A national plant-protection service equips village crews that spray rice terraces, orchards and small vegetable plots where tractors cannot go. It needs a battery-powered six-rotor crop-spraying drone. Its pilots are already licensed on six-rotor aircraft.

Two people carry the drone from a pick-up, unfold it by hand, fill it and fly. They change the battery between loads, rinse the aircraft each evening and stack it under a shelf. The work is dusty, wet and in full sun, with pesticide on every surface.

The service buys by tender in yearly lots. Offers are compared on price, and on whether district workshops can replace a damaged arm, motor or leg with hand tools and interchangeable spares. Crews keep their 44.4 V chargers and their standard 110-degree flat-fan spray tips.

If the radio link is lost, the aircraft must stop spraying, return and land by itself.

| Need | Target or limit |
|---|---|
| Volume | 3,000 a year |
| Liquid | 10 litres, 10 kg |
| Mass with battery, tank empty | 18 kg at most |
| Width unfolded, without blades | 1,500 mm at most |
| Folded, without tools | 1,100 x 1,000 mm, 720 mm high at most |
| Thrust for a few seconds | 120 N from each rotor |
| Supply | 44.4 V; about 4 kW in loaded hover |
| Loaded hover, with 20 % charge left | 7 minutes at least |
| Spray | 2 L/min at least; circuit rated 3.5 bar |
| Landing with a full tank | 1 m/s on hard ground, no damage |
| Protection | IP65 |
| Purchase price with one battery | €5,000 at most |

---

**Lift, width and folding**

1. **Loads.** Take-off mass is 18 + 10 = 28 kg, or 275 N. Each rotor hovers at 46 N and must reach 120 N. That peak sizes the arms; a full-tank landing sizes the legs and tank mounts.

2. **Rotor circle.** The motor base reaches 45 mm beyond its shaft, so shafts at 700 mm radius give 2 x 745 = 1,490 mm. Neighbouring shafts are also 700 mm apart. Propellers of 584 mm leave 116 mm between discs. Ideal hover power varies as 1/diameter, so 500 mm propellers would need 17 % more against a 4 kW target.

3. **Folding direction.** Fixed arms miss the 1,100 mm limit. Folding up puts the motor base's nose at 547 + 373 + 45 = 965 mm, over the 720 mm limit. Folding down swings the side arms' nozzles into the leg frames. The arms therefore fold level, all the same way round, by 113 degrees about pivots 327 mm out. Each snaps into a clip on its neighbour.

4. **Fold lock.** Peak thrust puts 120 N x 0.373 m = 45 N m on the fold. A latch is quicker, but wear in it becomes play at the rotor. A threaded sleeve with a 4-degree cone draws both knuckles together. Its 5 mm of spare travel takes up 2 x 5 x tan 4° = 0.7 mm on diameter. The price is six turns per arm. An O-ring drags in the sleeve so that it does not shake loose.

5. **Arm tubes.** Price decides the inner arm: an eight-sided 6063-T6 extrusion, 38 mm over flats with a 1.5 mm wall. At the outer frame bolt its net section carries 120 N x 578 mm / 1,460 mm³ = 48 MPa. The hole's edge sees about three times that, 144 MPa, against a yield of about 170 MPa; fatigue there has still to be worked out, and the wall thickened if it falls short. The outer tube is carbon, 30 x 27 mm. Aluminium of that size would weigh 120 g instead of 68 g; six would add 0.3 kg and break the mass limit.

**Turning 44.4 V into thrust**

6. **Direct drive.** A reducer adds mass and a wearing part, so each propeller sits on an outrunner.

| Rotor | Needs (estimate) | Available |
|---|---|---|
| Hover | 1.3 N m, 4,250 rpm | 1.8 N m continuous |
| Peak | 3.4 N m, 6,900 rpm | 3.4 N m; 44.4 x 180 = 7,990 rpm unloaded |
| Peak current | 3.4 / 0.053 = 64 A | 80 A controller |
| Bearing thrust | 120 N | the lower 6900 bearing takes it: about 0.3 kN axially, a quarter of its 1.3 kN static rating |

   Peak torque has no reserve, and battery sag eats into the speed reserve.

7. **Folding blades.** Each blade pulls about 3 kN at 6,900 rpm. A forged 6061-T6 yoke and the plate over the blades share it through an 8 mm steel sleeve. The blades are PA6-GF30 mouldings, which suit the price better than laid-up carbon. Grooves round the bush would save 2 g a blade, but their sharp corners may see 80 to 90 MPa, too much for a moist blade that must hold twice its pull. The eye is therefore solid. On its net section of 180 mm² the pull is 17 MPa on average and about three times that, 50 MPa, at the bore; twice the pull gives 100 MPa, against about 110 MPa.

**Carrying liquid without loading the electronics**

8. **Frame.** Two plates with clamps would need separate walls to keep spray out. One PA6-GF30 moulding gives six arm sockets, a floor and a well for the power board. Sponge gaskets seal the ASA canopy and lower cover.

9. **Battery position.** A pack on top, with the satellite unit above it, reaches 547 + 32 + 112 + 51 = 742 mm before any plate or cover. The pack instead lies on the tank, below the frame. It lifts 8 mm and slides out forward. The canopy stays shut, and its top is at 645 mm.

10. **Tank and legs.** A tank hung from the frame would send landing loads through the frame. Four clamps carry it directly on the legs. The HDPE tank is rotationally moulded with a 3 mm wall; its skin runs round 23 blind insert pockets, so only the two necks open it. Legs are 17.5 mm 6061-T6 tube, splayed 18.6 degrees. Rubber shoes at the skid ends touch the ground.

11. **Spray line.** Four nozzles hang under motor bases, at 350 and 700 mm each side of the flight line. At about 0.6 L/min each they pass 2.4 L/min. The bought pump is rated for 5 L/min and 3.5 bar. The central 700 mm gap relies on overlapping fans.

12. **Supply.** A 12-cell, 16 Ah pack holds 44.4 x 16 = 710 Wh. Its 25 C rating gives 400 A against an estimated 6 x 65 = 390 A at full thrust. But once the pack sags below 390 x 44.4 / 400 = 43.3 V, the same power needs more than 400 A. The sag must be worked out before release, and a stronger pack and plug chosen if it goes that far. Motor leads run inside the arms, with slack for the folds. Hoses run beneath the four nozzle arms, tied on both sides of the fold. Tank leads use three M8 pin patterns, so no lead fits another voltage.

**Bought parts**

- Motor sets with varnished windings, controllers, sealed 6900-2RS bearings, carbon tubes.
- Battery, pump, flowmeter, radars, camera, flight electronics.
- Nozzles, push-in fittings, inserts, screws.

**Making 3,000 a year**

- Frame, knuckles, sleeves, clips, tees, clamps, blades: injection moulded PA6-GF30, with draft and cored thick places. The frame needs slides and loose cores for its sockets. Only the blades' eyes stay solid: each blade is gated at its hub end, which packs the eye and puts the weld line on the tip side of the bore, where the pull is least.
- Canopy, lower cover, camera hood: injection moulded ASA.
- Motor bases, finned covers, stator carriers: 18,000 each a year justify A380 die casting, with about 3 degrees of draft; threads and bearing seats are cut afterwards.
- Bell caps and yokes: forged; seats, holes and the caps' windows are then machined.
- Inner arms, legs, skids, drop rods: sawn tube, drilled; the rods are also slotted and tapped.
- Avionics plate, pump bracket, battery plate: 1.9 mm 5052-H32, laser cut; the latter two are bent.
- Gaskets: die cut. Shoes and arm collars: moulded rubber.

**Assembly and service**

1. Fit inserts, floor sockets, power board and camera to the frame.
2. Balance each bell, build the motor and arm, then bolt the arm into its socket with two M4 bolts.
3. Close the lower cover; fit the leg frames.
4. Equip the tank and hang it between the legs.
5. Fit drop rods, avionics and canopy.
6. Fit balanced propellers, tank plugs and battery.

To change an arm, a workshop removes the canopy and avionics plate, unplugs the motor's power and signal leads, pulls out the lead's grommet, frees the hose on a nozzle arm and draws two bolts. Legs and motors also come off with hand tools. All six arms and motors are alike, and so are the four legs; only the blades come in two hands. Propeller balancing remains bench work.

**Check against the brief**

| Target | Verdict |
|---|---|
| 3,000 a year | Processes chosen to suit; cycle times and number of moulds to be worked out |
| 10 litres | To be tested; brim volume must be measured |
| 18 kg | To be tested; estimate 17.98 kg, only about 20 g in hand. Solid blade eyes and thick tank clamps cost about 32 g; wide slots in the battery plate and small pads under the battery save about 37 g |
| 1,500 mm | Met: 1,490 mm over the motor bases, 1,494 mm with the hubs turned outward |
| Folded size | Met: about 960 x 868 x 645 mm |
| 120 N per rotor | To be tested, also on a partly used battery |
| 44.4 V, about 4 kW | Voltage met; 44.4 x 91 = 4.04 kW to be tested |
| 7 minutes | To be tested; 0.8 x 710 Wh / 4.04 kW = 8.4 minutes |
| 2 L/min, 3.5 bar | To be tested; 2.4 L/min expected |
| 1 m/s landing | To be tested |
| IP65 | Electronics to be tested; missed at the motors, which are open for cooling and have only varnished windings and sealed bearings against the wet |
| Return on lost link | To be tested |
| Crews' chargers and tips | Pack is 44.4 V and nozzles carry 110-degree flat-fan tips; the fit of the chargers' plugs and of the crews' own tips is to be checked |
| €5,000 | Not costed; parts, tooling and labour must be priced before release. Served by moulded blades, aluminium inner arms and castings |

Strength margins are also thin in moulded nylon, which has about 110 MPa when moist. A factor below 1.5 is too little where a break throws a blade or drops the aircraft or its tank. The web and tank clamps must therefore stay below 110 / 1.5 = 73 MPa, and a moist blade must hold twice its pull, 6 kN. At 7.5 mm the outer knuckle's web would reach an estimated 86 MPa at peak thrust. It is 9 mm thick; even if stress fell only in step with thickness, that leaves 86 x 7.5 / 9 = 72 MPa. A rear tank clamp with a 4.4 mm foot and 3.4 mm cheeks would reach 95 MPa in the 1 m/s landing; with 5.8 and 4.5 mm the same rule gives 95 x 4.4 / 5.8 = 72 MPa. These margins, and the blade's 100 against 110 MPa, are too thin for estimates that leave out fatigue and the sun's heat, so none is shown yet. All three parts must be worked out again for hot, moist nylon, the web with its 2.5 mm core holes; any that fails must be thickened and its mass saved elsewhere. Proof loads, drop tests and pull tests on moist blades come before release; voids in the thick blade eyes are the main doubt.

One question to the service, to be answered before release: may the motors stay open, with varnished windings and sealed bearings, and IP65 for the electronics alone? Closed ones would be heavier, and their cooling would have to be worked out; the model doesn't have them.

design.py (build123d, millimetres) builds the pieces and their assembly, and ends with product, the parts list, where each made piece names the folder of its shop programs. Its other words: bodies: what moves as one, the first standing still; joins: how the copies of a body hold; joints: a tree, each at 0 in the pose drawn; stops: copies that meet at the end of a range; cables: drawn only; order: each copy with the way it comes from, and how far; show: about six seconds of the product at work; carries: the load of its use; yearly: how many are made in a year; spec: the ratings, loads, sizes and flows of such a product; drives: what moves each axis; tools: tool points with their payload; balances: it walks, flies, swims or balances. Part 1 of 4:

FILE: design.py
"""Six-rotor crop-spraying drone, 10 litres. The nose points to -y; arm 1 points to +x, and the others follow anticlockwise."""

import math
from functools import cache

from build123d import *


INCH = 25.4
DRAFT = 0.6  # least draft of mouldings, degrees
CAST_DRAFT = 3  # draft of die castings and forgings, degrees
ROOT_R = 1.1  # where the walls, ribs and bosses of a moulding meet
CLEAR = {3: 3.4, 4: 4.5, 5: 5.3}  # clearance holes
TAP_DRILL = {3: 2.5, 4: 3.3, 5: 4.2}
PITCH = {3: 0.5, 4: 0.7, 5: 0.8}
INSERT_LENGTH = {3: 5, 4: 6}
NYLON_WASHER = {3: (7, 3.2, 0.5), 4: (9, 4.3, 0.8)}  # outside, bore, thickness
RIDGE_BASE, RIDGE_CREST, RIDGE_DEPTH, THREAD_PLAY = 0.52, 0.26, 0.25, 0.3  # moulded threads: three shares of the pitch, and the radial play

# Layout
ARMS = 6
ARM_ANGLES = [360 / ARMS * k for k in range(ARMS)]
ARM_Z = 547
ROTOR_R = 700
FOLD_R = 327
NOZZLE_ARMS = [0, 1, 3, 4]
VOLTS, HOVER_AMPS, RATED_AMPS, PEAK_AMPS, PUMP_BAR = 44.4, 91, 150, 390, 3.5
PEAK_THRUST, PEAK_RPM, PEAK_TORQUE = 120, 6900, 3.4  # a rotor; in loaded hover it gives 46 N at 4250 rpm and 1.3 N m

# Centre frame; heights from the arms' axes
FRAME_TOP, FRAME_BOTTOM = 32, -42
FRAME_WALL, FRAME_LEAN = 3.4, 6
FLOOR_Z, FLOOR = -23, 3
NOSE_Y, NOSE_HALF = 161, 42
ARM_FACE_R, ARM_FACE_HALF = 155, 34
WAIST = [(131, 72), (133, 56)]
WELL_AF, WELL_WALL, WELL_BOTTOM = 100, 3.5, -33
WELL_MOUTH_AF, POST_R, POST_D = 76, 59.5, 9.4
RIB, RIB_TOP, RING_RIB_R = 2.4, 28, 100
SOCKET_AF, SOCKET_START, SOCKET_END = 46, 53.5, 164
LEAD_HOLE, LEAD_HOLE_Z, LEAD_D, LEAD_AT = 26, 5, 7, (-4.3, -1)  # the motor lead, and where it leaves the well through a grommet that clears the board
ARM_BOLTS_R, ARM_BOSS_Z = (75, 122), 24
CANOPY_SCREW_R = 140
GASKET, GASKET_SQUEEZED, GASKET_WIDTH = 1.5, 1.2, 3.2
FOAM, FOAM_SQUEEZED, LEAD_SQUEEZE = 3, 2, 0.88  # the covers' gaskets; a rubber hole's share of its lead
VENT_PITCH, VENT_W = 9, 4
CAMERA_Z, CAMERA_SCREW_X, CAMERA_SCREW_Z, CAMERA_HOLE = 20, 16, 9, 6
BOARD_Z, BOARD_T, BOARD_D, BOARD_SCREW_R = -13, 2, 96, 43
MOTOR_SOCKET_R, SMALL_SOCKETS, BATTERY_PADS = 33, [(-10, -14), (10, -14)], [(-7, 19), (7, 19)]
BOARD_SCREW_ANGLES, XT60_PITCH, XT30_PITCH = [30, 150, 210, 330], 7.2, 5
XT30_TURN = 180  # an XT30's chamfered end is its minus pole, and stands over the ground pad, toward the nose
PANEL_THREAD, PANEL_PITCH, PANEL_LENGTH, PANEL_FLANGE, TANK_PLUG_LENGTH = 8, 1, 10, 3, 30  # M8 x 1 fittings in the floor
PANEL_SOCKETS, BREATHER_AT, TAIL_POST = [(x, 137) for x in (-36, -15, 15, 36)], (22, -135), (0, 136)
RADAR_SOCKET, *SENSOR_SOCKETS, PUMP_SOCKET = PANEL_SOCKETS
RADAR_KEY, SENSOR_KEY, PUMP_KEY = (3.4, 5.1), (4, 4.5), (4.6, 3.9)  # each voltage has its own M8 pin pattern (IEC 61076-2-104), drawn as a key

# Covers
COVER_WALL = 2.2
# The canopy's contours: height, half width, front, rear, fullness (2 is an ellipse), and the share of the rim's corners that is left
CROWN = [(0, 155, -161, 161, 2.1, 1), (7, 155, -161, 161, 2.1, 1), (14, 152, -160, 157, 2.1, 0.85), (21, 143, -156, 152, 2.1, 0.45), (27, 128, -146, 147, 2.2, 0.15), (32, 108, -131, 144, 2.3, 0),
         (36, 90, -113, 142, 2.5, 0), (40, 79, -92, 140, 2.8, 0), (48, 73, -48, 134, 3, 0), (57, 65, 0, 118, 3, 0), (63, 42, 30, 92, 2.5, 0), (64, 5, 56, 66, 2, 0)]
CROWN_POINTS, CROWN_CORNER, CROWN_DRAFT = 120, 9, 2
CANOPY_HOLE, CANOPY_WELL, CANOPY_WELL_TOP = 4.3, 8.8, 44  # room for both mouldings to stray
LOWER_COVER_AF, LOWER_COVER_DEPTH = 116, 5
SEAL_RING_D, LEAD_HEADING, LEAD_SLOPE, LEAD_DROP = 30, -30, 45, 19  # the battery leads slant out through a hole that passes their plug, and stay 14 above the pack
BATTERY_LEAD_D = 6.5
CAMERA_W, CAMERA_H, CAMERA_DEPTH, LAMP_X = 96, 38, 20, 33
NOSE_BRACKET_DEPTH, HOOD_W, HOOD_H, HOOD_DEPTH = 5, 122, 46, 14
HOOD_CHEEK = [(58.5, 5), (55, 14), (49, 19), (42, 20.8), (41.5, 18.8), (48, 14), (51, 5)]  # half of what is cored out beside the camera
SHEET = 1.9

# Arms; x from the fold's pivot
INNER_AF, INNER_WALL = 38, 1.5
TUBE_D, TUBE_BORE = 30, 27
PIVOT_Y, FOLD_ANGLE = -31, 113
KNUCKLE_AF, KNUCKLE_LENGTH, KNUCKLE_END_WALL = 45, 71, 3.5
KNUCKLE_BOLTS_X, KNUCKLE_BOSS_Z, KNUCKLE_BEAD, KNUCKLE_BEAD_W = (-58, -34), 24.3, 1, 4
INNER_LENGTH = FOLD_R - KNUCKLE_END_WALL - SOCKET_START
LUG_IN, LUG_OUT, LUG_R = 18.9, 25, 9.5
PIN_D, BUSH_D, BUSH_LENGTH, BUSH_FLANGE = 6, 8, 10, 1
BOSS_D, BOSS_HALF = 15, LUG_IN - BUSH_FLANGE - 0.2
WEB_BACK, WEB, WEB_R, WEB_RELIEF = 0.5, 9, 6, 2.5  # the web from the pivot's boss to the barrel, and the inner knuckle's chamfer that clears its fillet
WEB_RIBS = [(-21, -17), (-13.5, -10.5)]  # the sides of the ribs that brace it against the first half ring, under the sleeve
WEB_CORE_D, WEB_CORE_X, WEB_CORES = 2.5, 5, [(-23.5, 0), (-17.5, 0), (-11.5, 13)]  # pins that core it out from both sides: place, floor
TONGUE_D, TONGUE_END, BARREL_D = 46, 41, 36
LOCK_TAPER, LOCK_TAKE_UP = 4, 5  # the sleeve's cone in degrees, and the travel left to it when it is tight, which takes up 0.7 on the diameter
SLEEVE_START, SLEEVE_LENGTH, SLEEVE_D = 14.5, 65.5, 52
LOCK_PITCH, LOCK_START, LOCK_RIDGES, NUT_RIDGES, LOCK_TURNS = 6, 58, 3.2, 2.5, 6
BRAKE_X, BRAKE_BORE, BRAKE_CORD, BRAKE_SQUEEZE, BRAKE_GROOVE = 51.5, 34, 3, 0.4, 3.8  # an O-ring that drags in the shut sleeve with about 1 N m, so that it can't shake loose
OUTER_END = SLEEVE_START + SLEEVE_LENGTH
TUBE_START, TUBE_LENGTH = 3, 330
TUBE_KEY_D, TUBE_KEY_AT = 6, 19  # a cross hole that the knuckle's melt fills
CLIP_X, CLIP_Y, CLIP_W, CLIP_LUG_HALF, CLIP_EAR, CLIP_THROAT = -3, 38, 11, 15, 4.4, 7
COLLAR_D, COLLAR_START, COLLAR_LENGTH = 55, 156, 11
HOSE_D, HOSE_SIDE, HOSE_DROP, INNER_TIE_R, OUTER_TIE_R = 6, -8, -32, 236, 462

# Drive units; x from the rotor's axis, heights from the arm's axis
MOTOR_D, POD_D, POD_NOSE, POD_WALL = 69.4, 68, 45, 2.5
POD_TOP, POD_BOTTOM, FIN_BOTTOM = 11, -14, -18
NECK_D, THROAT_HALF, CLAMP_START, CLAMP_HALF, CLAMP_FLANGE, CLAMP_EAR, CLAMP_GAP = 36, 17, -93, 24, 3.6, 7.5, GASKET_SQUEEZED / 2
TUBE_END = FOLD_R + TUBE_START + TUBE_LENGTH - ROTOR_R
CLAMP_X, CLAMP_RIB_PITCH, CLAMP_RIB_TOP = -65, 7, 10.5
CLAMP_SCREWS = [(CLAMP_X + x, y) for x in (-20, 20) for y in (-19.5, 19.5)]  # tightened to 0.6 N m
PEG_D, PEG_LENGTH, POD_LEAD_HOLE = 5, 2.5, 12  # a peg in each shell enters the tube and sets the rotor's axis upright
POD_SCREWS, POD_STOP_D = [(29, -12), (29, 12)], 7  # each screw draws the cover against a shim, which sets the gasket's squeeze
MOTOR_SCREWS = [(0, -21), (0, 21), (21, 0)]
PHASE_X, PHASE_SLOT, PHASE_PIN, PHASE_PINS, PHASE_PIN_END = -21, (20, 7), 3.5, (-6, 0, 6), -2  # the sealed plug of the motor's three leads
ESC, ESC_X = (46, 28, 16), -2
PILOT_D, CARRIER_FLOOR, CARRIER_TOP, AIR_NOTCHES, AIR_NOTCH = 28, 14, 17, 8, 14
STATOR_D, STATOR_BORE, STATOR_Z, STATOR_H, SLOTS, POLES = 62, 28, 23, 15, 24, 28
BEARING_BORE, BEARING_D, BEARING_W, BEARING_RACE, BEARING_Z = 10, 22, 6, 13.8, (13, 33)  # 6900
TOWER_TOP = BEARING_Z[1] + BEARING_W
YOKE_BORE, YOKE_Z, YOKE_TOP = 66, 18.5, 42.5
BELL_TOP, SHAFT_HEAD_D, SHAFT_HEAD = 49, 12, 2.5
BELL_WINDOWS, BELL_WINDOW_R, BELL_WINDOW = 8, 2.5, [(23.5, -6), (29, -7.5), (29, 7.5), (23.5, 6)]
HUB_SCREW_Y, BLADE_PIVOT_Y, HUB_PLATE, HUB_TOP_PLATE, HUB_END_R = 18, 35, 5.8, 3.04, 11
PIVOT_D, PIVOT_LENGTH, PIVOT_THREAD, FRICTION_WASHER, FRICTION_WASHER_D = 8, 16, 15, 0.8, 24
WAVE_GAP, WAVE_POCKET, WAVE_POCKET_D = 2.3, 1.8, INCH / 2  # the spring lies in the yoke, under the blade; the difference is room for the nylon to stray and swell
HUB_GAP = PIVOT_LENGTH - WAVE_POCKET
BLADE_ROOT = PIVOT_LENGTH - 2 * FRICTION_WASHER - WAVE_GAP
BLADE_EYE_D, BLADE_BUSH = 25, (10, PIVOT_D + 0.05, 12)  # the eye carries 3 kN at top speed; its bush: outside, bore, length
PROP_D = 584
BLADE_SWING = 102  # where the shank meets a post of the hub
# Blade sections: distance from the pivot, leading edge, trailing edge, twist, thickness, and at the root the thickness of the edges
BLADE = [(1, 11.8, -11.8, 0, 5.2, 5.1), (17, 12.4, -12.4, 3, 5.4, 5), (32, 14.5, -16.5, 13, 5.6, 3), (48, 17, -25, 19, 5), (64, 19, -31, 18.5, 4.6), (95, 19, -30, 15, 4.2),
         (130, 18, -27, 12, 3.8), (165, 16, -24, 10, 3.3), (200, 14, -21, 8.5, 2.8), (230, 11, -18, 7.5, 2.3), (248, 7, -16, 7, 1.9), (PROP_D / 2 - BLADE_PIVOT_Y, -1, -14, 7, 1.4)]
BLADE_RAMP = (9, 22)  # the eye is solid, without grooves whose corners would raise the stress, and fades into the shank between these distances
BLADE_EDGE = 0.9

# Drop rods; heights from the underside of the motor base
MOUNT_D, MOUNT_HEAD, MOUNT_SLEEVE_D, MOUNT_LENGTH, MOUNT_SCREW_Y = 36, 14, 20.5, 63, 13.5
ROD_D, ROD_WALL, ROD_TOP, ROD_LENGTH, ROD_INLET = 9 / 16 * INCH, 1.6, -14, 124, -97
ROD_THREAD, ROD_PITCH, ROD_THREAD_LENGTH, NOZZLE_NECK = 12, 1, 12, 7  # M12 x 1 for the nozzle body, whose lock nut sets the fan across the flight path
ROD_PIN, ROD_PIN_LENGTH, ROD_PIN_Z = 3, 20, -40
NOZZLE_TOP, NOZZLE_LENGTH, CAP_LENGTH = ROD_TOP - ROD_LENGTH, 52, 25
INLET_SLOPE, INLET_START, INLET_END, HOSE_IN = 35, 23, 59, 12  # the union's ends, along the hose from where this meets the rod's axis
ROD_SLOT, ROD_SLOT_Z = (16, INCH / 4), ROD_INLET + 9

# Landing gear; stations along the legs from the skid's axis
SKID_X, SKID_D, SKID_LENGTH, PAD_D, PAD_LENGTH = 279, 3 / 4 * INCH, 510, 28, 52
LEG_D, LEG_Y, LEG_LEAN, GEAR_WALL = 11 / 16 * INCH, 70, 18.6, 1.2
SKID_Z = PAD_D / 2
RUNG_STATIONS, TEE_WALL, TEE_RING, RUNG_BRANCH, SKID_BRANCH, SKID_BOLT = (138, 374), 2.8, 26, 26, 36, 25
TEE_FLOOR = 1.5  # between a tee's two bores
LEG_FOOT = SKID_D / 2 + TEE_FLOOR
LEG_SOCKET_LENGTH, LEG_STOP, LEG_BOLT, FLANGE = 54, 9, 38, 4
FLANGE_SCREWS = [(-5, -21), (-5, 21), (-26, 0)]
SEAT_Z = ARM_Z + FLOOR_Z
LEG_SPAN = (SEAT_Z - SKID_Z) / math.cos(math.radians(LEG_LEAN))
LEG_TOP_X = SKID_X - LEG_SPAN * math.sin(math.radians(LEG_LEAN))
LEG_LENGTH = LEG_SPAN - LEG_STOP - LEG_FOOT
CLAMP_FOOT, CLAMP_RING, CLAMP_BOLT, LEDGE_SCREW_X, LEDGE_SCREW_Y = 5.8, (-24, 14), -6, 133, 14
CLAMP_RING_D, CHEEK_Y, CHEEK_REACH, CHEEK_TOE, CHEEK_HEEL = 25.4, (7.9, 12.4), 30, 19, 4  # the tank clamp's ring, and the cheeks over and under its foot

# Tank; heights from its shoulder
TANK_Z, TANK_WALL, TANK_EDGE, TANK_CREASE, TANK_COVE = 321, 3, 8, 3, 1.5
TANK_TOP, DECK_Z, LEDGE_Z, KEEL_Z, SUMP_Z, STEP_Z = 55, 40, 19, -108, -116, -79
TANK_SHOULDER = [(129, -161), (151, -118), (151, 105), (119, 168), (60, 246)]
TANK_LEANS = [16, 16, 13, 13, 10, 5]  # of the upper facets, from the front round to the rear
RAIL_END = 150
CHIN, KEEL_HALF, KEEL_FRONT, KEEL_REAR = (52, -47), 55, -62, 196
DECK_HALF, LEDGE_X, LEDGE_HALF, RADAR_BAY_Y, RADAR_BAY_HALF, RADAR_BAY_Z = 93, 120, 96, -150, 54, -37.5
FILLER_Y, FILLER_D, FILLER_TOP = 184, 84, 64
OUTLET_Y, OUTLET_D, OUTLET_END = 150, 36, -134
NECK_PITCH, NECK_START, NECK_TURNS, NECK_CLOCK = 5, -9, 1.25, 30  # the necks' thread, from their mouths
SENSOR_AT = (32, 132)
STUD_D, STUD_PITCH, STUD_FLANGE, STUD_LENGTH = 6.5, 1, 2, 9  # self-tapping inserts M4
STUD_HOLE, STUD_HOLE_DEPTH = 5.5, STUD_LENGTH + 1  # their blind pockets in the wall
PLATE_HALF, PLATE_LENGTH, PLATE_LIP, PLATE_LIP_HALF = 86, 250, 14, 36
PLATE_SCREWS = [(x, y) for x in (-62, 62) for y in (-105, 105)]
BATTERY_W, BATTERY_L, BATTERY_H, PAD_T = 156, 240, 112, 5
CASE_WALL, CASE_CHEEK, CASE_POST_X, CASE_WINDOW_X, CASE_BAND, CASE_BUMPER = 3, 60, 52, 36, (44, 72), (25, 88)
CELLS_HALF, BOSS_AT, BOSS_SIZE, BOSS_RISE, BOSS_SLEEVE_D = BATTERY_L / 2 - 9, (-96, 62), 44, 22, 17
STRAP_Y, STRAP_W, STRAP_T = (-36, 44), 25, 1.5
PUMP_X, PUMP_Y, PUMP_D, PUMP_LENGTH, PUMP_DROP = 13, 20, 48, 102, 25
PUMP_SCREWS = [(x, PUMP_Y + y) for x in (2, 38) for y in (-32, 32)]
PIPE_D, PIPE_WALL, PIPE_BEND, PIPE_REACH, SUCTION_D = INCH / 4, 0.7, 12, 36, 10
TAB_X, TAB_Y, TAB_HALF, TAB_DROP, BEND_R = 28, -26, 7, 42, 2
METER_DROP = SHEET + PUMP_DROP + 2 * PIPE_BEND
RADAR_Z, RADAR_SCREW_X = -6, 43
TERRAIN_Y, TERRAIN_SCREW_X = -92, 30
PLATE_Z = TANK_Z + DECK_Z + STUD_FLANGE
BATTERY_Z = PLATE_Z + SHEET + PAD_T
PLUG_AT = (101, -6, 70)  # on the battery


def lean(depth, angle=DRAFT):
    return abs(depth) * math.tan(math.radians(angle))


def polar(r, angle, side=0):
    """The point r along a ray and side to the left of it."""
    c, s = math.cos(math.radians(angle)), math.sin(math.radians(angle))
    return (r * c - side * s, r * s + side * c)


def regular(flats, sides):
    """Corners of a regular polygon with a flat toward +x."""
    return [polar(flats / 2 / math.cos(math.pi / sides), 360 / sides * (k + 0.5)) for k in range(sides)]


def corners(x0, x1, y0, y1):
    return [(x0, y0), (x1, y0), (x1, y1), (x0, y1)]


def both_sides(half):
    """An outline that is symmetric about the x axis, from its half at y > 0."""
    return half + [(x, -y) for x, y in reversed(half) if y]


def inset(points, by):
    """An anticlockwise outline with each side moved inward."""
    moved = []
    for a, b, c in zip(points[-1:] + points, points, points[1:] + points[:1]):
        u, v = ((Vector(q) - Vector(p)).normalized() for p, q in ((a, b), (b, c)))
        shift = Vector(0, 0, 1).cross(u + v) * (by / (1 + u.dot(v)))
        moved.append((b[0] + shift.X, b[1] + shift.Y))
    return moved


def outline_order(points):
    """The corners, anticlockwise."""
    return points if sum(a[0] * b[1] - a[1] * b[0] for a, b in zip(points, points[1:] + points[:1])) > 0 else points[::-1]


def outline(points, r=0):
    """A sketch from its corners, rounded by r."""
    with BuildSketch(mode=Mode.PRIVATE) as sketch:
        Polygon(*outline_order(points), align=None)
        if r:
            fillet(sketch.vertices(), r)
    return sketch.sketch


def pad(sketch, z0, z1, draft=0, mode=Mode.ADD, on=Plane.XY):
    """Feature: the sketch extruded from z0 to z1 of the plane; it narrows by the draft."""
    solids = [Solid.extrude_taper(f, (0, 0, abs(z1 - z0)), draft) if draft else Solid.extrude(f, (0, 0, abs(z1 - z0))) for f in sketch.faces()]
    solids = [on.location * Pos(0, 0, z0) * (s if z1 > z0 else s.mirror(Plane.XY)) for s in solids]
    return add(solids, mode=mode)


def turned(profile, at=((0, 0),), mode=Mode.ADD, on=Plane.XY, r=0, arc=360):
    """Feature: an (r, z) profile revolved about the plane's normal, at each place."""
    with BuildSketch(Plane.XZ, mode=Mode.PRIVATE) as section:
        add(outline(profile))
        if r:
            fillet([v for v in section.vertices() if v.X > 0.01], r)
    solid = Solid.revolve(section.sketch.face(), arc, Axis.Z)
    return add([on.location * Pos(x, y) * solid for x, y in at], mode=mode)


def post(d, z0, z1, draft=0, at=((0, 0),), mode=Mode.ADD, on=Plane.XY):
    """Feature: round bosses, d across at z0."""
    return turned([(0, z0), (d / 2, z0), (d / 2 - lean(z1 - z0, draft), z1), (0, z1)], at, mode, on)


def bore(d, z0, z1, draft=0, at=((0, 0),), on=Plane.XY):
    """Feature: round holes, d across at z0."""
    return post(d, z0, z1, draft, at, Mode.SUBTRACT, on)


def inside_corners(solid):
    """The edges at which two faces meet in a sharp hollow corner."""
    sides = {}
    for face in solid.faces():
        for edge in face.edges():
            sides.setdefault(edge, []).append((face.normal_at(edge @ 0.5), edge % 0.5))
    pairs = {edge: met for edge, met in sides.items() if len(met) == 2}
    return ShapeList(edge for edge, ((a, along), (b, _)) in pairs.items() if a.get_angle(b) > 40 and a.cross(b).dot(along) < 0)


def insert_seat(size, z, way, depth, at):
    """Feature: the cored seat of a heat-set insert that goes in along way from z."""
    r, seat = (size + 1) / 2, INSERT_LENGTH[size] + 0.2
    return turned([(0, z), (r, z), (r, z + way * seat), (r - lean(depth - seat), z + way * depth), (0, z + way * depth)], at, Mode.SUBTRACT)


def thread_ridge(root, pitch, z, turns, way=1):
    """A moulded right-hand thread that rises from z on the +x side. It stands out from the radius root, or inward if way is -1."""
    tip, sunk = root + way * RIDGE_DEPTH * pitch, root - way * 0.5
    base, crest = RIDGE_BASE * pitch / 2, RIDGE_CREST * pitch / 2
    with BuildSketch(Plane.XZ, mode=Mode.PRIVATE) as section:
        add(outline([(sunk, z - base), (root, z - base), (tip, z - crest), (tip, z + crest), (root, z + base), (sunk, z + base)]))
    with BuildPart(mode=Mode.PRIVATE) as ridge:
        sweep(section.sketch, Helix(pitch, pitch * turns, root, (0, 0, z), mode=Mode.PRIVATE), is_frenet=True)
    return ridge.part


def nut_bore(d, pitch):
    return d + 2 * (RIDGE_DEPTH * pitch + THREAD_PLAY)


def nut_ridge(d, pitch, z, turns):
    """The thread that bears on the underside of a ridge which rises from z on a neck of d."""
    flank = (RIDGE_BASE - RIDGE_CREST) / 2 / RIDGE_DEPTH
    return thread_ridge(nut_bore(d, pitch) / 2, pitch, z - RIDGE_BASE * pitch + flank * (RIDGE_DEPTH * pitch + THREAD_PLAY) - THREAD_PLAY / 3, turns, -1)


def octagon_seat(x0, x1):
    """Feature: the drafted bore for an inner arm, from its stop at x0; four lands without draft hold the tube."""
    fit = INNER_AF + 0.4
    with BuildPart(mode=Mode.PRIVATE) as core:
        pad(outline(regular(fit + 0.1 + 2 * lean(x1 - x0), 8), ROOT_R + lean(x1 - x0)), x1, x0, DRAFT, on=Plane.YZ)
        for k in range(4):
            land = [polar(r, 90 * k, side) for r, side in corners(fit / 2, fit, -3, 3)]
            pad(outline(land), x0, x1 - math.copysign(2, x1 - x0), mode=Mode.SUBTRACT, on=Plane.YZ)
    return core.part


def creased_octagon(flats):
    """An octagon across an arm, with draft on its upright sides."""
    half, flat = flats / 2, flats / 2 * math.tan(math.pi / 8)
    quarter = [(half, 0), (half - lean(flat, 1), flat), (flat, half)]
    return both_sides(quarter + [(-y, z) for y, z in reversed(quarter)])


_quarter = [(ARM_FACE_R, ARM_FACE_HALF), *reversed(WAIST), polar(ARM_FACE_R, 60, -ARM_FACE_HALF), polar(ARM_FACE_R, 60, ARM_FACE_HALF), (NOSE_HALF, NOSE_Y)]
BODY_PLAN = both_sides(_quarter + [(-x, y) for x, y in reversed(_quarter)])
RIM_PLAN = inset(BODY_PLAN, lean(FRAME_TOP))
POSTS = [polar(POST_R, a + 30) for a in ARM_ANGLES]
SOCKET_POSTS = [polar(RING_RIB_R, a) for a in ARM_ANGLES[1:3]]
PLATE_POSTS = [*POSTS, *SOCKET_POSTS, TAIL_POST]
PANEL_HOLES = [*PANEL_SOCKETS, BREATHER_AT]
LEAD_SHIFT = polar(lean(LEAD_DROP, LEAD_SLOPE), LEAD_HEADING)
SEAL_RING_AT = (LEAD_SHIFT[0] / 2, BATTERY_PADS[0][1] + LEAD_SHIFT[1] / 2)
BOARD_SCREWS = [polar(BOARD_SCREW_R, a) for a in BOARD_SCREW_ANGLES]
CANOPY_SCREWS = [polar(CANOPY_SCREW_R, a) for a in ARM_ANGLES]
LEG_SCREWS = [(sx * (LEG_TOP_X + x), sy * LEG_Y + y) for sx in (1, -1) for sy in (-1, 1) for x, y in FLANGE_SCREWS]
CAMERA_SCREWS = [(x, CAMERA_SCREW_Z) for x in (-CAMERA_SCREW_X, CAMERA_SCREW_X)]
NOSE_FACE = Plane((0, -NOSE_Y, 0), x_dir=(1, 0, 0), z_dir=(0, -1, lean(1)))
SEAT_FACE = Plane.XY.rotated((0, LEG_LEAN, 0))  # a level face, as a piece on a leg sees it


# ---------------------------------------------------------------- body
@cache
def moulded_frame():
    floor_top, half = FLOOR_Z + FLOOR, SOCKET_AF / 2
    flat = half * math.tan(math.pi / 8)
    with BuildPart() as spoke:  # one arm's socket, with its bosses and ribs
        pad(outline([(-half - 0.4, FLOOR_Z), (half + 0.4, FLOOR_Z), (half, flat), (flat, half), (-flat, half), (-half, flat)]), WELL_AF / 2 + 1, ARM_FACE_R - 3, on=Plane.YZ)
        pad(outline(creased_octagon(SOCKET_AF)), ARM_FACE_R - 4, SOCKET_END, on=Plane.YZ)
        bolts = [(r, 0) for r in ARM_BOLTS_R]
        post(10.4, half - 2, ARM_BOSS_Z, 2, bolts)
        post(10.4, FLOOR_Z + 1, -ARM_BOSS_Z, 2, bolts)
        post(9.4, half - 2, FRAME_TOP + FOAM_SQUEEZED, 1, [(CANOPY_SCREW_R, 0)])
        reach = RING_RIB_R * math.tan(math.pi / ARMS)
        pad(outline(corners(RING_RIB_R - RIB / 2, RING_RIB_R + RIB / 2, -reach, reach)), floor_top - 1, RIB_TOP, DRAFT)
        pad(outline([polar(r, 30, side) for r, side in corners(POST_R, ARM_FACE_R - 15, -RIB / 2, RIB / 2)]), floor_top - 1, RIB_TOP - 2, DRAFT)
        for side in (-1, 1):  # webs under the socket
            pad(outline(corners(68, ARM_FACE_R - 5.5, side * (half - 1), side * (half + 1))), FLOOR_Z + 1, FRAME_BOTTOM + 3, DRAFT)
        for r in (RING_RIB_R - 12, RING_RIB_R + 8, RING_RIB_R + 35):
            pad(outline(corners(r - 1, r + 1, -half, half)), FLOOR_Z + 14, FRAME_BOTTOM + 4, DRAFT)
    with BuildPart() as hollow:  # what is cored out of one socket
        add(octagon_seat(SOCKET_START, SOCKET_END))
        post(LEAD_HOLE, SOCKET_START, WELL_AF / 2 - 2, 2, [(0, LEAD_HOLE_Z)], on=Plane.YZ)
        post(CLEAR[4] + 0.2, ARM_BOSS_Z, INNER_AF / 2 - 1, 1, bolts)
        post(CLEAR[4] + 0.2, -ARM_BOSS_Z, 1 - INNER_AF / 2, 1, bolts)
        for r0, r1 in ((WELL_AF / 2 + WELL_WALL + 0.3, RING_RIB_R - 13.2), (RING_RIB_R - 10.8, RING_RIB_R + 6.8), (RING_RIB_R + 9.2, RING_RIB_R + 33.8), (RING_RIB_R + 36.2, ARM_FACE_R - 6.6)):
            for side in (-1, 1):
                foot = outline(corners(r0, r1, side * (flat - 0.5), side * (half - 2.6))).moved(Pos(0, 0, FLOOR_Z - 0.01))
                tip = outline(corners(r0 + 0.3, r1 - 0.3, side * (half - 4), side * (half - 2.8))).moved(Pos(0, 0, FLOOR_Z + 10))
                loft([foot, tip], ruled=True)
    with BuildPart() as vent:  # a cooling slot in the leaning wall at x = 0
        pad(outline(corners(-9, 2, -VENT_W / 2, VENT_W / 2)), FRAME_BOTTOM, FLOOR_Z - 1, 1)
        pad(outline(corners(-1.2, 3, -VENT_W / 2 + 0.4, VENT_W / 2 - 0.4)), FLOOR_Z - 1, FLOOR_Z, 1)
    with BuildPart() as frame:
        pad(outline(BODY_PLAN, 6), 0, FRAME_TOP, DRAFT)
        pad(outline(BODY_PLAN, 6), 0, FRAME_BOTTOM, FRAME_LEAN)
        pad(outline(inset(BODY_PLAN, FRAME_WALL - lean(FRAME_TOP)), 4), FRAME_TOP, 0, DRAFT, Mode.SUBTRACT)
        pad(outline(inset(BODY_PLAN, FRAME_WALL + 0.1), 4), 0, floor_top, FRAME_LEAN, Mode.SUBTRACT)
        pad(outline(inset(BODY_PLAN, lean(FRAME_BOTTOM, FRAME_LEAN) + 2), 3), FRAME_BOTTOM, FLOOR_Z, DRAFT, Mode.SUBTRACT)
        for sx, sy in ((1, 1), (1, -1), (-1, 1), (-1, -1)):  # notches for the leg sockets
            pad(outline(corners(sx * 90, sx * 160, sy * (LEG_Y - 28), sy * (LEG_Y + 32))), FRAME_BOTTOM, FLOOR_Z, 12, Mode.SUBTRACT)
        with Locations(*[Rot(0, 0, a) * Pos(ARM_FACE_R, VENT_PITCH * 0.8 * k) for a in ARM_ANGLES for k in range(-2, 3)]):
            add(vent.part, mode=Mode.SUBTRACT)
        with Locations(*[Rot(0, 0, a) * Pos(NOSE_Y, VENT_PITCH * (k + 0.5)) for a in (90, 270) for k in range(-3, 3)]):
            add(vent.part, mode=Mode.SUBTRACT)
            pad(outline([(-lean(FLOOR_Z, FRAME_LEAN) - 1.2, FLOOR_Z - 1), (1, FLOOR_Z - 1), (1, -8), (-lean(8, FRAME_LEAN) - 1.2, -8)]), -1.6, 1.6, mode=Mode.SUBTRACT, on=Plane.XZ)
        well = outline(regular(WELL_AF + 2 * WELL_WALL, 6), 6)
        pad(well, floor_top - 1, FRAME_TOP - 2, DRAFT)
        pad(well, floor_top - 1, WELL_BOTTOM, DRAFT)
        with PolarLocations(0, ARMS):
            add(spoke.part)
        pad(outline(regular(WELL_AF + 2 * lean(FRAME_TOP - floor_top), 6), 5), FRAME_TOP, floor_top, DRAFT, Mode.SUBTRACT)
        pad(outline(regular(WELL_AF, 6), 5), WELL_BOTTOM, FLOOR_Z, DRAFT, Mode.SUBTRACT)
        pad(outline(regular(WELL_MOUTH_AF, 6), 12), floor_top, FLOOR_Z, 2, Mode.SUBTRACT)
        for a in ARM_ANGLES:
            post(POST_D, floor_top - 1, FRAME_TOP, DRAFT, [(POST_R, 0)], on=Plane.XY.rotated((0, 0, a + 30)))
        post(POST_D, floor_top - 1, FRAME_TOP, DRAFT, [TAIL_POST])
        post(POST_D - 0.6, half - 2, FRAME_TOP, 1, SOCKET_POSTS)
        insert_seat(3, FRAME_TOP, -1, 8, SOCKET_POSTS)
        bore(PANEL_THREAD + 0.3, floor_top, FLOOR_Z, 1, PANEL_HOLES)
        post(POST_D, floor_top - 1, WELL_BOTTOM - FOAM_SQUEEZED, DRAFT, POSTS)
        insert_seat(3, FRAME_TOP, -1, 31, [*POSTS, TAIL_POST])
        insert_seat(3, WELL_BOTTOM - FOAM_SQUEEZED, 1, 33, POSTS)
        bore(4.5, FLOOR_Z, -2, DRAFT, [TAIL_POST])
        post(7.2, floor_top - 1, BOARD_Z, 1, BOARD_SCREWS)
        bore(2.4, BOARD_Z, FLOOR_Z + 1.5, DRAFT, BOARD_SCREWS)
        post(10.4, floor_top - 1, FLOOR_Z + 12, 1, LEG_SCREWS)
        insert_seat(4, FLOOR_Z, 1, 9.5, LEG_SCREWS)
        insert_seat(3, FRAME_TOP + FOAM_SQUEEZED, -1, 8, CANOPY_SCREWS)
        with PolarLocations(0, ARMS):
            add(hollow.part, mode=Mode.SUBTRACT)
        bays = [f for f in frame.faces().filter_by(Plane.XY).filter_by_position(Axis.Z, floor_top - 0.1, floor_top + 0.1) if f.center().length > POST_R]
        fillet([e for bay in bays for e in bay.outer_wire().edges()], ROOT_R)
    return frame.part


@cache
def make_centre_frame():
    with BuildPart() as frame:
        add(moulded_frame())
        bore(CLEAR[3], 1, -5, at=CAMERA_SCREWS, on=NOSE_FACE)
        bore(CAMERA_HOLE, 1, -5, at=[(0, CAMERA_Z)], on=NOSE_FACE)
    return frame.part


def eased(rows):
    """The rows with every corner between them cut off, so that a loft through them flows."""
    return [rows[0], *(tuple(u + (v - u) * t for u, v in zip(a, b)) for a, b in zip(rows, rows[1:]) for t in (0.25, 0.75)), rows[-1]]


def crown_contours():
    """Points round each contour; they pass from the frame's cornered rim to the oval of the swell."""
    rim = outline(RIM_PLAN, CROWN_CORNER).wire()
    tail = rim.param_at_point((0, max(y for x, y in RIM_PLAN), 0))
    rim = [(p.X / ARM_FACE_R, p.Y / NOSE_Y) for k in range(CROWN_POINTS) for p in [rim @ ((tail + k / CROWN_POINTS) % 1)]]
    contours = []
    for z, half, front, rear, fullness, share in eased(CROWN):
        sizes = [(share + (1 - share) / (abs(u) ** fullness + abs(v) ** fullness) ** (1 / fullness)) * (1 - lean(z, CROWN_DRAFT) / NOSE_Y) for u, v in rim]
        contours.append([Vector(half * u * size, (front + rear + (rear - front) * v * size) / 2, z) for (u, v), size in zip(rim, sizes)])
    return contours


def crown(wall):
    """The canopy's outer body, or the room that a wall leaves in it."""
    contours, sections, up = crown_contours(), [], Vector(0, 0, 1)
    for i, ring in enumerate(contours):
        if i == len(contours) - 1:
            normals = [up] * CROWN_POINTS
        else:
            normals = [(ring[(k + 1) % CROWN_POINTS] - ring[k - 1]).cross(contours[i + 1][k] - contours[i - 1][k] if i else up).normalized() for k in range(CROWN_POINTS)]
        sections.append(Wire([Edge.make_spline([p - n * wall for p, n in zip(ring, normals)], periodic=True, parameters=list(range(CROWN_POINTS + 1)))]))
    return Solid.make_loft(sections)


@cache
def make_canopy():
    """One smooth skin: a broad, low swell grows out of the nose and falls to the tail."""
    r = CANOPY_WELL / 2
    with BuildPart() as room:
        add(crown(COVER_WALL))
        bore(CANOPY_WELL + 3.6, -1, CANOPY_WELL_TOP, -1, CANOPY_SCREWS)
    with BuildPart() as canopy:
        add(crown(0))
        add(room.part, mode=Mode.SUBTRACT)
        fillet(inside_corners(canopy.part), ROOT_R)
        turned([(0, COVER_WALL), (r, COVER_WALL), (r + lean(CANOPY_WELL_TOP, 1), CANOPY_WELL_TOP + 3), (0, CANOPY_WELL_TOP + 3)], CANOPY_SCREWS, Mode.SUBTRACT, r=0.5)
        bore(CANOPY_HOLE, 0, COVER_WALL, at=CANOPY_SCREWS)
    return canopy.part


def make_canopy_gasket():  # closed-cell EPDM sponge
    with BuildPart() as gasket:
        pad(outline(RIM_PLAN, 5.7), 0, FOAM)
        pad(outline(inset(RIM_PLAN, GASKET_WIDTH), 3), 0, FOAM, mode=Mode.SUBTRACT)
    return gasket.part


@cache
def make_lower_cover():
    with BuildPart() as cover:
        pad(outline(regular(LOWER_COVER_AF, 6), 9), 0, -COVER_WALL, 5)
        pad(outline(regular(WELL_AF - 2, 6), 32), -COVER_WALL, -LOWER_COVER_DEPTH, 45)
        pad(outline(regular(WELL_AF - 4, 6), 30), 0, COVER_WALL - LOWER_COVER_DEPTH, 45, Mode.SUBTRACT)
        fillet(inside_corners(cover.part), COVER_WALL)
        bore(CLEAR[3], 0, -COVER_WALL, at=POSTS)
        bore(SEAL_RING_D, 0, -LOWER_COVER_DEPTH, at=[SEAL_RING_AT])
    return cover.part


def make_lower_gasket():  # closed-cell EPDM sponge
    with BuildPart() as gasket:
        pad(outline(regular(WELL_AF + 2 * WELL_WALL + 1, 6), 6), 0, FOAM)
        post(POST_D + 7, 0, FOAM, at=POSTS)
        pad(outline(regular(WELL_AF - 1, 6), 5), 0, FOAM, mode=Mode.SUBTRACT)
        bore(POST_D, 0, FOAM, at=POSTS)
    return gasket.part


LEAD_BORES = [Plane((x, 0, COVER_WALL / 2), z_dir=(*polar(lean(1, LEAD_SLOPE), LEAD_HEADING), -1)) for x, _ in BATTERY_PADS]


def make_sealing_ring():
    """It goes on the two battery leads before they are soldered, and stays on them when the cover comes off."""
    r = SEAL_RING_D / 2
    with BuildPart() as ring:
        turned([(0, -2), (r - 0.5, -2), (r + 0.6, -0.5), (r + 0.6, COVER_WALL), (r + 2, COVER_WALL), (r + 1, COVER_WALL + 1.5), (0, COVER_WALL + 1.5)])
        for on in LEAD_BORES:
            bore(BATTERY_LEAD_D * LEAD_SQUEEZE, -8, 8, on=on)
    return ring.part


def make_nose_bracket():
    """A white hood round the camera, which carries the canopy's line on to the nose; z points forward from the frame."""
    with BuildPart() as bracket:
        pad(outline(corners(-HOOD_W / 2, HOOD_W / 2, -HOOD_H / 2, HOOD_H / 2), 20), 0, HOOD_DEPTH, 3)
        fillet(bracket.faces().sort_by(Axis.Z)[-1].edges(), 2)
        with BuildSketch(mode=Mode.PRIVATE) as seat:
            RectangleRounded(CAMERA_W + 2, CAMERA_H + 1, 16)
        pad(seat.sketch, HOOD_DEPTH, NOSE_BRACKET_DEPTH, 2, Mode.SUBTRACT)
        pad(outline(corners(2 - CAMERA_W / 2, CAMERA_W / 2 - 2, CAMERA_SCREW_Z - CAMERA_Z + 4, CAMERA_H / 2 - 1), 12), 0, NOSE_BRACKET_DEPTH - COVER_WALL, 3, Mode.SUBTRACT)
        for side in (-1, 1):
            pad(outline([(side * x, y) for x, y in both_sides(HOOD_CHEEK)], 0.6), 0, HOOD_DEPTH - COVER_WALL, 1, Mode.SUBTRACT)
        fillet(inside_corners(bracket.part).filter_by_position(Axis.Z, 0, NOSE_BRACKET_DEPTH + 1), 1)
        bore(CLEAR[3] + 0.2, NOSE_BRACKET_DEPTH, 0, 1, [(x, z - CAMERA_Z) for x, z in CAMERA_SCREWS])
        bore(CAMERA_HOLE, 0, NOSE_BRACKET_DEPTH)
    return bracket.part


def make_power_board():
    with BuildPart() as board:
        post(BOARD_D, 0, BOARD_T)
        bore(3.2, 0, BOARD_T, at=BOARD_SCREWS)
        bore(4.5, 0, BOARD_T, at=[polar(MOTOR_SOCKET_R, a, side * XT60_PITCH / 2) for a in ARM_ANGLES for side in (-1, 1)])
        bore(1.8, 0, BOARD_T, at=[(x, y + side * XT30_PITCH / 2) for x, y in SMALL_SOCKETS for side in (-1, 1)])
        bore(4.4, 0, BOARD_T, at=BATTERY_PADS)
    return board.part


AVIONICS_PLAN = [(x, y) for y, x in both_sides([(-90, 26), (-42, 74), (42, 74), (92, 57), (142, 7)])]
AVIONICS_WINDOWS = [(0, -43), (0, 45)]
AVIONICS_WINDOW = (44, 13)
MAST_Y = 92
MAST_SCREWS = [(x, MAST_Y) for x in (-14, 14)]


def make_avionics_plate():
    """Four of its nine screws stand round the satellite mast, so that it rings well above the rotors' speed."""
    with BuildPart() as plate:
        with BuildSketch():
            add(outline(AVIONICS_PLAN, 6))
            with Locations(*AVIONICS_WINDOWS):
                SlotOverall(*AVIONICS_WINDOW, mode=Mode.SUBTRACT)
            with Locations(*PLATE_POSTS, *MAST_SCREWS):
                Circle(CLEAR[3] / 2, mode=Mode.SUBTRACT)
        extrude(amount=SHEET)
    return plate.part


# ---------------------------------------------------------------- arms
INNER_HOLE = 4.2
INNER_HOLES = [r - SOCKET_START for r in ARM_BOLTS_R] + [FOLD_R + x - SOCKET_START for x in KNUCKLE_BOLTS_X]


def make_inner_arm():
    with BuildPart() as arm:
        pad(outline(regular(INNER_AF, 8), 2), 0, INNER_LENGTH, on=Plane.YZ)
        pad(outline(regular(INNER_AF - 2 * INNER_WALL, 8), 1), 0, INNER_LENGTH, mode=Mode.SUBTRACT, on=Plane.YZ)
        bore(INNER_HOLE, -INNER_AF, INNER_AF, at=[(x, 0) for x in INNER_HOLES])
    return arm.part


def make_root_collar():
    """A ribbed rubber boot over the socket's mouth; z runs out along the arm."""
    with BuildPart() as collar:
        turned([(0, 0), (COLLAR_D / 2 - 1, 0), (COLLAR_D / 2 - 1.2, COLLAR_LENGTH - 2), (COLLAR_D / 2 - 3.5, COLLAR_LENGTH), (0, COLLAR_LENGTH)])
        with PolarLocations(COLLAR_D / 2 - 1.2, 36):
            post(2.4, 0, COLLAR_LENGTH - 2.5, 1)
        pad(outline(regular(SOCKET_AF, 8)), 0, SOCKET_END - COLLAR_START, mode=Mode.SUBTRACT)
        pad(outline(regular(INNER_AF - 0.3, 8), 2), 0, COLLAR_LENGTH, mode=Mode.SUBTRACT)
    return collar.part


def lock_cone(x):
    """The radius at which the sleeve wedges the tongue and the outer knuckle's half rings together."""
    return TONGUE_D / 2 - (x - SLEEVE_START) * lean(1, LOCK_TAPER)


@cache
def make_inner_knuckle(reamed=True):
    """Wraps the inner arm; it carries the pivot's lugs on one side, the clip's on the other, and the tongue that the sleeve locks."""
    half, shoulder = KNUCKLE_AF / 2, SLEEVE_START - LOCK_TAKE_UP
    with BuildPart() as tongue:
        turned([(0, -1), (half + 1, -1), (half + 1.3, shoulder - 3.5), (half + 2, shoulder - 2), (half + 2, shoulder - 0.5), (lock_cone(shoulder), shoulder),
                (lock_cone(TONGUE_END - 1), TONGUE_END - 1), (lock_cone(TONGUE_END) - 1, TONGUE_END), (0, TONGUE_END + 0.5)], on=Plane.YZ)
        bore(BARREL_D + 0.3, -2, TONGUE_END + 1, on=Plane.YZ)
        split(bisect_by=Plane.XZ.offset(-0.3), keep=Keep.BOTTOM)
    with BuildPart() as lug:
        with BuildSketch(mode=Mode.PRIVATE) as plan:
            with Locations((0, PIVOT_Y)):
                Circle(LUG_R)
            Polygon((-28, -12), (-LUG_R * 0.7, PIVOT_Y - LUG_R * 0.7), (LUG_R - 0.6, PIVOT_Y + 3.3), (-0.2, -6), (-28, -6), align=None)
        pad(plan.sketch, LUG_IN - 1, LUG_OUT, 1)
        for pocket in ([(-26, -9.6), (-26, -11.5), (-11.5, -27.5), (-7.5, -23.5), (-16.5, -9.6)], [(-14, -9.6), (-5.2, -22.5), (2.5, -22.5), (-1.5, -9.6)]):
            pad(outline(pocket, 0.6), LUG_OUT, LUG_IN + 2.2, 2, Mode.SUBTRACT)
        split(bisect_by=Plane((0, PIVOT_Y, LUG_IN), z_dir=(0, lean(1), 1)), keep=Keep.TOP)
    with BuildPart() as knuckle:
        pad(outline(creased_octagon(KNUCKLE_AF)), -KNUCKLE_LENGTH, 0, on=Plane.YZ)
        bead = ((0, KNUCKLE_BEAD), (KNUCKLE_BEAD_W, KNUCKLE_BEAD), (KNUCKLE_BEAD_W + 2, -KNUCKLE_BEAD))  # round the mouth
        loft([Plane.YZ.offset(x - KNUCKLE_LENGTH) * outline(creased_octagon(KNUCKLE_AF + 2 * rise)) for x, rise in bead], ruled=True)
        add(tongue.part)
        add([lug.part, lug.part.mirror(Plane.XY)])
        bolts = [(x, 0) for x in KNUCKLE_BOLTS_X]
        for way in (1, -1):
            post(10, way * (half - 1), way * KNUCKLE_BOSS_Z, 5, bolts)
            post(11, way * (half - 1), way * (half + 1), 10, [(sum(KNUCKLE_BOLTS_X) / 2, 0)])
            post(12, 0, way * CLIP_LUG_HALF, DRAFT, [(CLIP_X, CLIP_Y)])
            pad(outline(corners(CLIP_X, CLIP_X + CLIP_THROAT - 0.1, CLIP_Y - CLIP_W / 2, CLIP_Y + CLIP_W / 2), 1), 0, way * (CLIP_LUG_HALF - 1), DRAFT)  # a flat that keeps the clip from turning
            pad(outline(corners(CLIP_X - 2.2, CLIP_X + 2.2, 16, CLIP_Y - 3)), 0, way * (CLIP_LUG_HALF - 1), DRAFT)
            pad(outline([(CLIP_X - 16, 20), (CLIP_X, 20), (CLIP_X, CLIP_Y - 4)]), 0, way * 1.6, 2)
        for way in (1, -1):
            bore(CLEAR[4] + 0.2, way * CLIP_LUG_HALF, 0, DRAFT, [(CLIP_X, CLIP_Y)])
            bore(CLEAR[4], way * KNUCKLE_BOSS_Z, way * (INNER_AF / 2 - 1), 1, bolts)
            bore(PIN_D - 0.2, way * LUG_OUT, way * (LUG_IN - 1), DRAFT, [(0, PIVOT_Y)])
        add(octagon_seat(-KNUCKLE_END_WALL, -KNUCKLE_LENGTH), mode=Mode.SUBTRACT)
        bore(LEAD_HOLE, -KNUCKLE_END_WALL, 1, 2, on=Plane.YZ)
        pad(outline([(-WEB_RELIEF - 1, -half - 1), (1, -half - 1), (1, WEB_RELIEF + 1 - half)]), -BOSS_HALF, BOSS_HALF, mode=Mode.SUBTRACT)
        if reamed:
            bore(PIN_D, -LUG_OUT, LUG_OUT, at=[(0, PIVOT_Y)])
    return knuckle.part

@cache
def make_outer_knuckle(reamed=True):
    """Moulded round the carbon tube and into its cross hole. Its half rings fill the sleeve opposite the tongue."""
    r, sleeve, half = BARREL_D / 2, nut_bore(BARREL_D, LOCK_PITCH) / 2, BRAKE_GROOVE / 2
    bead = [(sleeve - BRAKE_CORD + BRAKE_SQUEEZE, half), (sleeve - 0.4, half + 0.1), (sleeve - 0.4, half + 1.3), (r, half + 1.7)]  # one side of the brake ring's groove
    rings, front = (SLEEVE_START + 4, (SLEEVE_START + TONGUE_END) / 2 + 1, TONGUE_END - 2.5), WEB_BACK + WEB
    with BuildSketch(mode=Mode.PRIVATE) as hinge:  # the boss with its web
        with Locations((0, PIVOT_Y)):
            Circle(BOSS_D / 2)
        add(outline([(WEB_BACK, PIVOT_Y), (BOSS_D * 0.4, PIVOT_Y - 4), (front, PIVOT_Y + 3), (front, -3), (WEB_BACK, -3)]))
        fillet(hinge.vertices().sort_by_distance((0, PIVOT_Y, 0))[:2], WEB_R)
    with BuildSketch(mode=Mode.PRIVATE) as rib_plan:
        add(outline(corners(front - 1, front, PIVOT_Y + 4, -6)))
        add([outline(corners(front, rings[0], *sides)) for sides in WEB_RIBS])
        fillet(rib_plan.vertices().group_by(Axis.X)[1].sort_by(Axis.Y)[1:-1], ROOT_R)
    with BuildPart() as ribs:  # their crests follow the sleeve's cone
        for way in (1, -1):
            pad(rib_plan.sketch, 0, way * BOSS_HALF, DRAFT)
        root = front - lean(TONGUE_D / 2)
        turned([(0, 0), (SLEEVE_D / 2, 0), (SLEEVE_D / 2, root), (lock_cone(root), root), (lock_cone(rings[1]), rings[1]), (0, rings[1])], mode=Mode.INTERSECT, on=Plane.YZ, r=ROOT_R)
    with BuildPart() as knuckle:
        turned([(0, 0), (r - 0.5, 0), (r, 0.5), *[(v, BRAKE_X - x) for v, x in reversed(bead)], *[(v, BRAKE_X + x) for v, x in bead], (r, OUTER_END - 0.8), (r - 0.8, OUTER_END), (0, OUTER_END)], on=Plane.YZ)
        for x in rings:
            ring = [(r - 1, x - 2), (lock_cone(x - 1.6), x - 1.6), (lock_cone(x + 1.6), x + 1.6), (r - 1, x + 2)]
            turned(ring, on=Plane((0, 0, 0), x_dir=(0, -math.sin(math.radians(2)), math.cos(math.radians(2))), z_dir=(1, 0, 0)), arc=176)
        for way in (1, -1):
            pad(hinge.sketch, 0, way * BOSS_HALF, DRAFT)
        add(ribs.part)
        add(Plane.YZ.location * thread_ridge(r, LOCK_PITCH, LOCK_START, LOCK_RIDGES))
        add(Pos(TUBE_START, 0) * Plane.YZ.location * make_carbon_tube(), mode=Mode.SUBTRACT)
        bore(TUBE_BORE, 0, OUTER_END, on=Plane.YZ)
        for way in (1, -1):
            bore(BUSH_D - 0.15, way * BOSS_HALF, 0, DRAFT, [(0, PIVOT_Y)])
            for y, floor in WEB_CORES:
                bore(WEB_CORE_D, way * BOSS_HALF, way * floor, DRAFT, [(WEB_CORE_X, y)])
        if reamed:
            bore(BUSH_D, -BOSS_HALF, BOSS_HALF, at=[(0, PIVOT_Y)])
    return knuckle.part


BUSH_BORE, BUSH_OVERSIZE, BUSH_FLANGE_D = PIN_D + 0.03, 0.06, 12


def make_pivot_bush():
    r = (BUSH_D + BUSH_OVERSIZE) / 2
    with BuildPart() as bush:
        turned([(0, 0), (BUSH_FLANGE_D / 2, 0), (BUSH_FLANGE_D / 2, BUSH_FLANGE), (r, BUSH_FLANGE), (r, BUSH_LENGTH - 0.4), (r - 0.4, BUSH_LENGTH), (0, BUSH_LENGTH)])
        bore(BUSH_BORE, 0, BUSH_LENGTH)
    return bush.part


PIN_HEAD_D, PIN_HEAD, PIN_KEY, PIN_KEY_DEPTH, PIN_SHANK_D = 10, 4, 4, 2.5, PIN_D - 0.04
FOLD_PIN = (2 * LUG_OUT - 1.5, 10)  # shank, thread


def make_fold_pin():
    """A headed pin with a hexagon socket and an M5 end."""
    r, (shank, thread) = PIN_SHANK_D / 2, FOLD_PIN
    with BuildPart() as pin:
        turned([(0, PIN_HEAD), (PIN_HEAD_D / 2 - 0.5, PIN_HEAD), (PIN_HEAD_D / 2, PIN_HEAD - 0.5), (PIN_HEAD_D / 2, 0), (r, 0), (r, 0.8 - shank), (2.5, -shank), (2.5, 0.4 - shank - thread), (2.1, -shank - thread), (0, -shank - thread)])
        pad(outline([(y, x) for x, y in regular(PIN_KEY, 6)]), PIN_HEAD, PIN_HEAD - PIN_KEY_DEPTH, mode=Mode.SUBTRACT)
    return pin.part


SKIRT_LENGTH = TONGUE_END - SLEEVE_START + 1
CONE_DEPTH = TONGUE_END - SLEEVE_START + LOCK_TAKE_UP
NUT_START = CONE_DEPTH + 2


@cache
def make_lock_sleeve():
    """Its nut end runs on the outer knuckle and draws the conical skirt tight over the tongue; z runs out along the arm."""
    r, core = SLEEVE_D / 2, nut_bore(BARREL_D, LOCK_PITCH) / 2
    mouth, skirt = lock_cone(SLEEVE_START + 0.6), lock_cone(SLEEVE_START + CONE_DEPTH)
    with BuildPart() as sleeve:
        turned([(0, 0), (r, 0), (r - 0.4, SKIRT_LENGTH + 2), (r - 3.3, SKIRT_LENGTH + 6), (r - 3.7, SLEEVE_LENGTH - 1.5), (r - 5, SLEEVE_LENGTH), (0, SLEEVE_LENGTH)])
        with PolarLocations(0, 18):
            with Locations((r - 2.6, 0)):
                turned([(0, SKIRT_LENGTH + 1), (2.1, SKIRT_LENGTH + 1), (1.8, SLEEVE_LENGTH - 5), (0.6, SLEEVE_LENGTH - 3), (0, SLEEVE_LENGTH - 3)])
        turned([(0, 0), (mouth + 0.6, 0), (mouth, 0.6), (skirt, CONE_DEPTH), (core, NUT_START), (core, SLEEVE_LENGTH), (0, SLEEVE_LENGTH)], mode=Mode.SUBTRACT)
        add(nut_ridge(BARREL_D, LOCK_PITCH, LOCK_START + LOCK_PITCH - SLEEVE_START, NUT_RIDGES))
    return sleeve.part


def folded_axis():
    """Where a neighbour's folded tube crosses the clip's plane (x from the pivot), and the angle at which it runs."""
    heading = 360 / ARMS - FOLD_ANGLE
    pivot, offset, way = polar(FOLD_R, 360 / ARMS, PIVOT_Y), polar(0, heading, -PIVOT_Y), polar(1, heading)
    return pivot[0] + offset[0] + way[0] * (CLIP_Y - pivot[1] - offset[1]) / way[1] - FOLD_R, heading


FORK_X, FORK_HEADING = folded_axis()
NECK_X = FORK_X - CLIP_X  # where the seated neck's axis crosses the clip
C_R, C_WALL, C_BACK, C_X, STEM_HALF = 20, 2.9, 3.6, NECK_X - 12, 14
C_MOUTH, C_LIP = (NECK_X + 10, NECK_D / 2 - 1.8), 3.5  # the narrowest place, just behind the neck, and the lead-in beyond it


@cache
def make_stowage_clip(drilled=True):
    """A round C on a ribbed stem, which snaps over the neck of the neighbour's motor base; its origin is its bolt."""
    half, top, (mouth, gap) = CLIP_W / 2, CLIP_LUG_HALF + CLIP_EAR, C_MOUTH
    back = C_X - C_R - C_BACK
    flank = [(9.6, 5.2), (back + 0.5, 5.2), (back + 3, STEM_HALF - 2.2), (17, STEM_HALF - 2.2), (11, 16.2), (9.6, 16.2)]
    neck = Plane((NECK_X, 0, 0), x_dir=(0, 0, 1), z_dir=(*polar(1, FORK_HEADING), 0))
    with BuildSketch(mode=Mode.PRIVATE) as side:
        with BuildLine():
            inner = CenterArc((C_X, 0), C_R, 90, 90)
            outer = CenterArc((C_X, 0), C_R + C_WALL, 90, math.degrees(math.acos(STEM_HALF / (C_R + C_WALL))))
            TangentArc(inner @ 0, C_MOUTH, tangent=(1, 0))
            TangentArc(outer @ 0, (mouth, gap + C_WALL), tangent=(1, 0))
            Polyline(C_MOUTH, (mouth + C_LIP, gap + 2.2), (mouth + C_LIP - 1.2, gap + C_WALL + 1.3), (mouth, gap + C_WALL))
            Polyline(outer @ 1, (18, STEM_HALF), (11, top), (-5.5, top), (-5.5, CLIP_LUG_HALF), (CLIP_THROAT, CLIP_LUG_HALF), (CLIP_THROAT, 0), inner @ 1)
        make_face()
        fillet([v for v in side.vertices() if abs(v.Y - STEM_HALF) < 0.01], 5)
        mirror(about=Plane.XZ)
    with BuildPart() as clip:
        for way in (1, -1):
            pad(side.sketch, 0, way * half, DRAFT, on=Plane.XZ)
        for way in (1, -1):
            for pocket in (corners(9.6, back, -3, 3), flank, [(x, -z) for x, z in flank]):
                pad(outline(pocket, 0.6), way * half, way * 1.4, 2, Mode.SUBTRACT, Plane.XZ)
        bore(NECK_D, -CLAMP_HALF, CLAMP_HALF, on=neck)  # the neck crosses at a slant, and its clamp's ear is the stop
        pad(outline(corners(-CLAMP_RIB_TOP - 1, CLAMP_RIB_TOP + 1, -CLAMP_HALF, CLAMP_HALF), 3), -NECK_D, NECK_D, mode=Mode.SUBTRACT, on=neck)
        if drilled:
            bore(CLEAR[4], -top, top)
    return clip.part


# ---------------------------------------------------------------- drive units
def pod_plan(wall=0):
    with BuildSketch(mode=Mode.PRIVATE) as plan:
        r, nose = POD_D / 2 - wall, 18 - wall
        reach = POD_NOSE - 18
        slope = math.degrees(math.acos((r - nose) / reach))
        Circle(r)
        with Locations((reach, 0)):
            Circle(nose)
        Polygon(*both_sides([(reach + polar(nose, slope)[0], polar(nose, slope)[1]), polar(r, slope), (0, r / 2)]), align=None)
        add(outline(corners(TUBE_END + wall, 0, wall - THROAT_HALF, THROAT_HALF - wall)))
        fillet([v for v in plan.vertices() if abs(abs(v.Y) + wall - THROAT_HALF) < 0.01 and -r < v.X < 0], 3 + wall)
    return plan.sketch


def phase_slot(grow=0):
    with BuildSketch(mode=Mode.PRIVATE) as slot:
        with Locations((PHASE_X, 0)):
            SlotOverall(*(size + 2 * grow for size in PHASE_SLOT), rotation=90)
    return slot.sketch
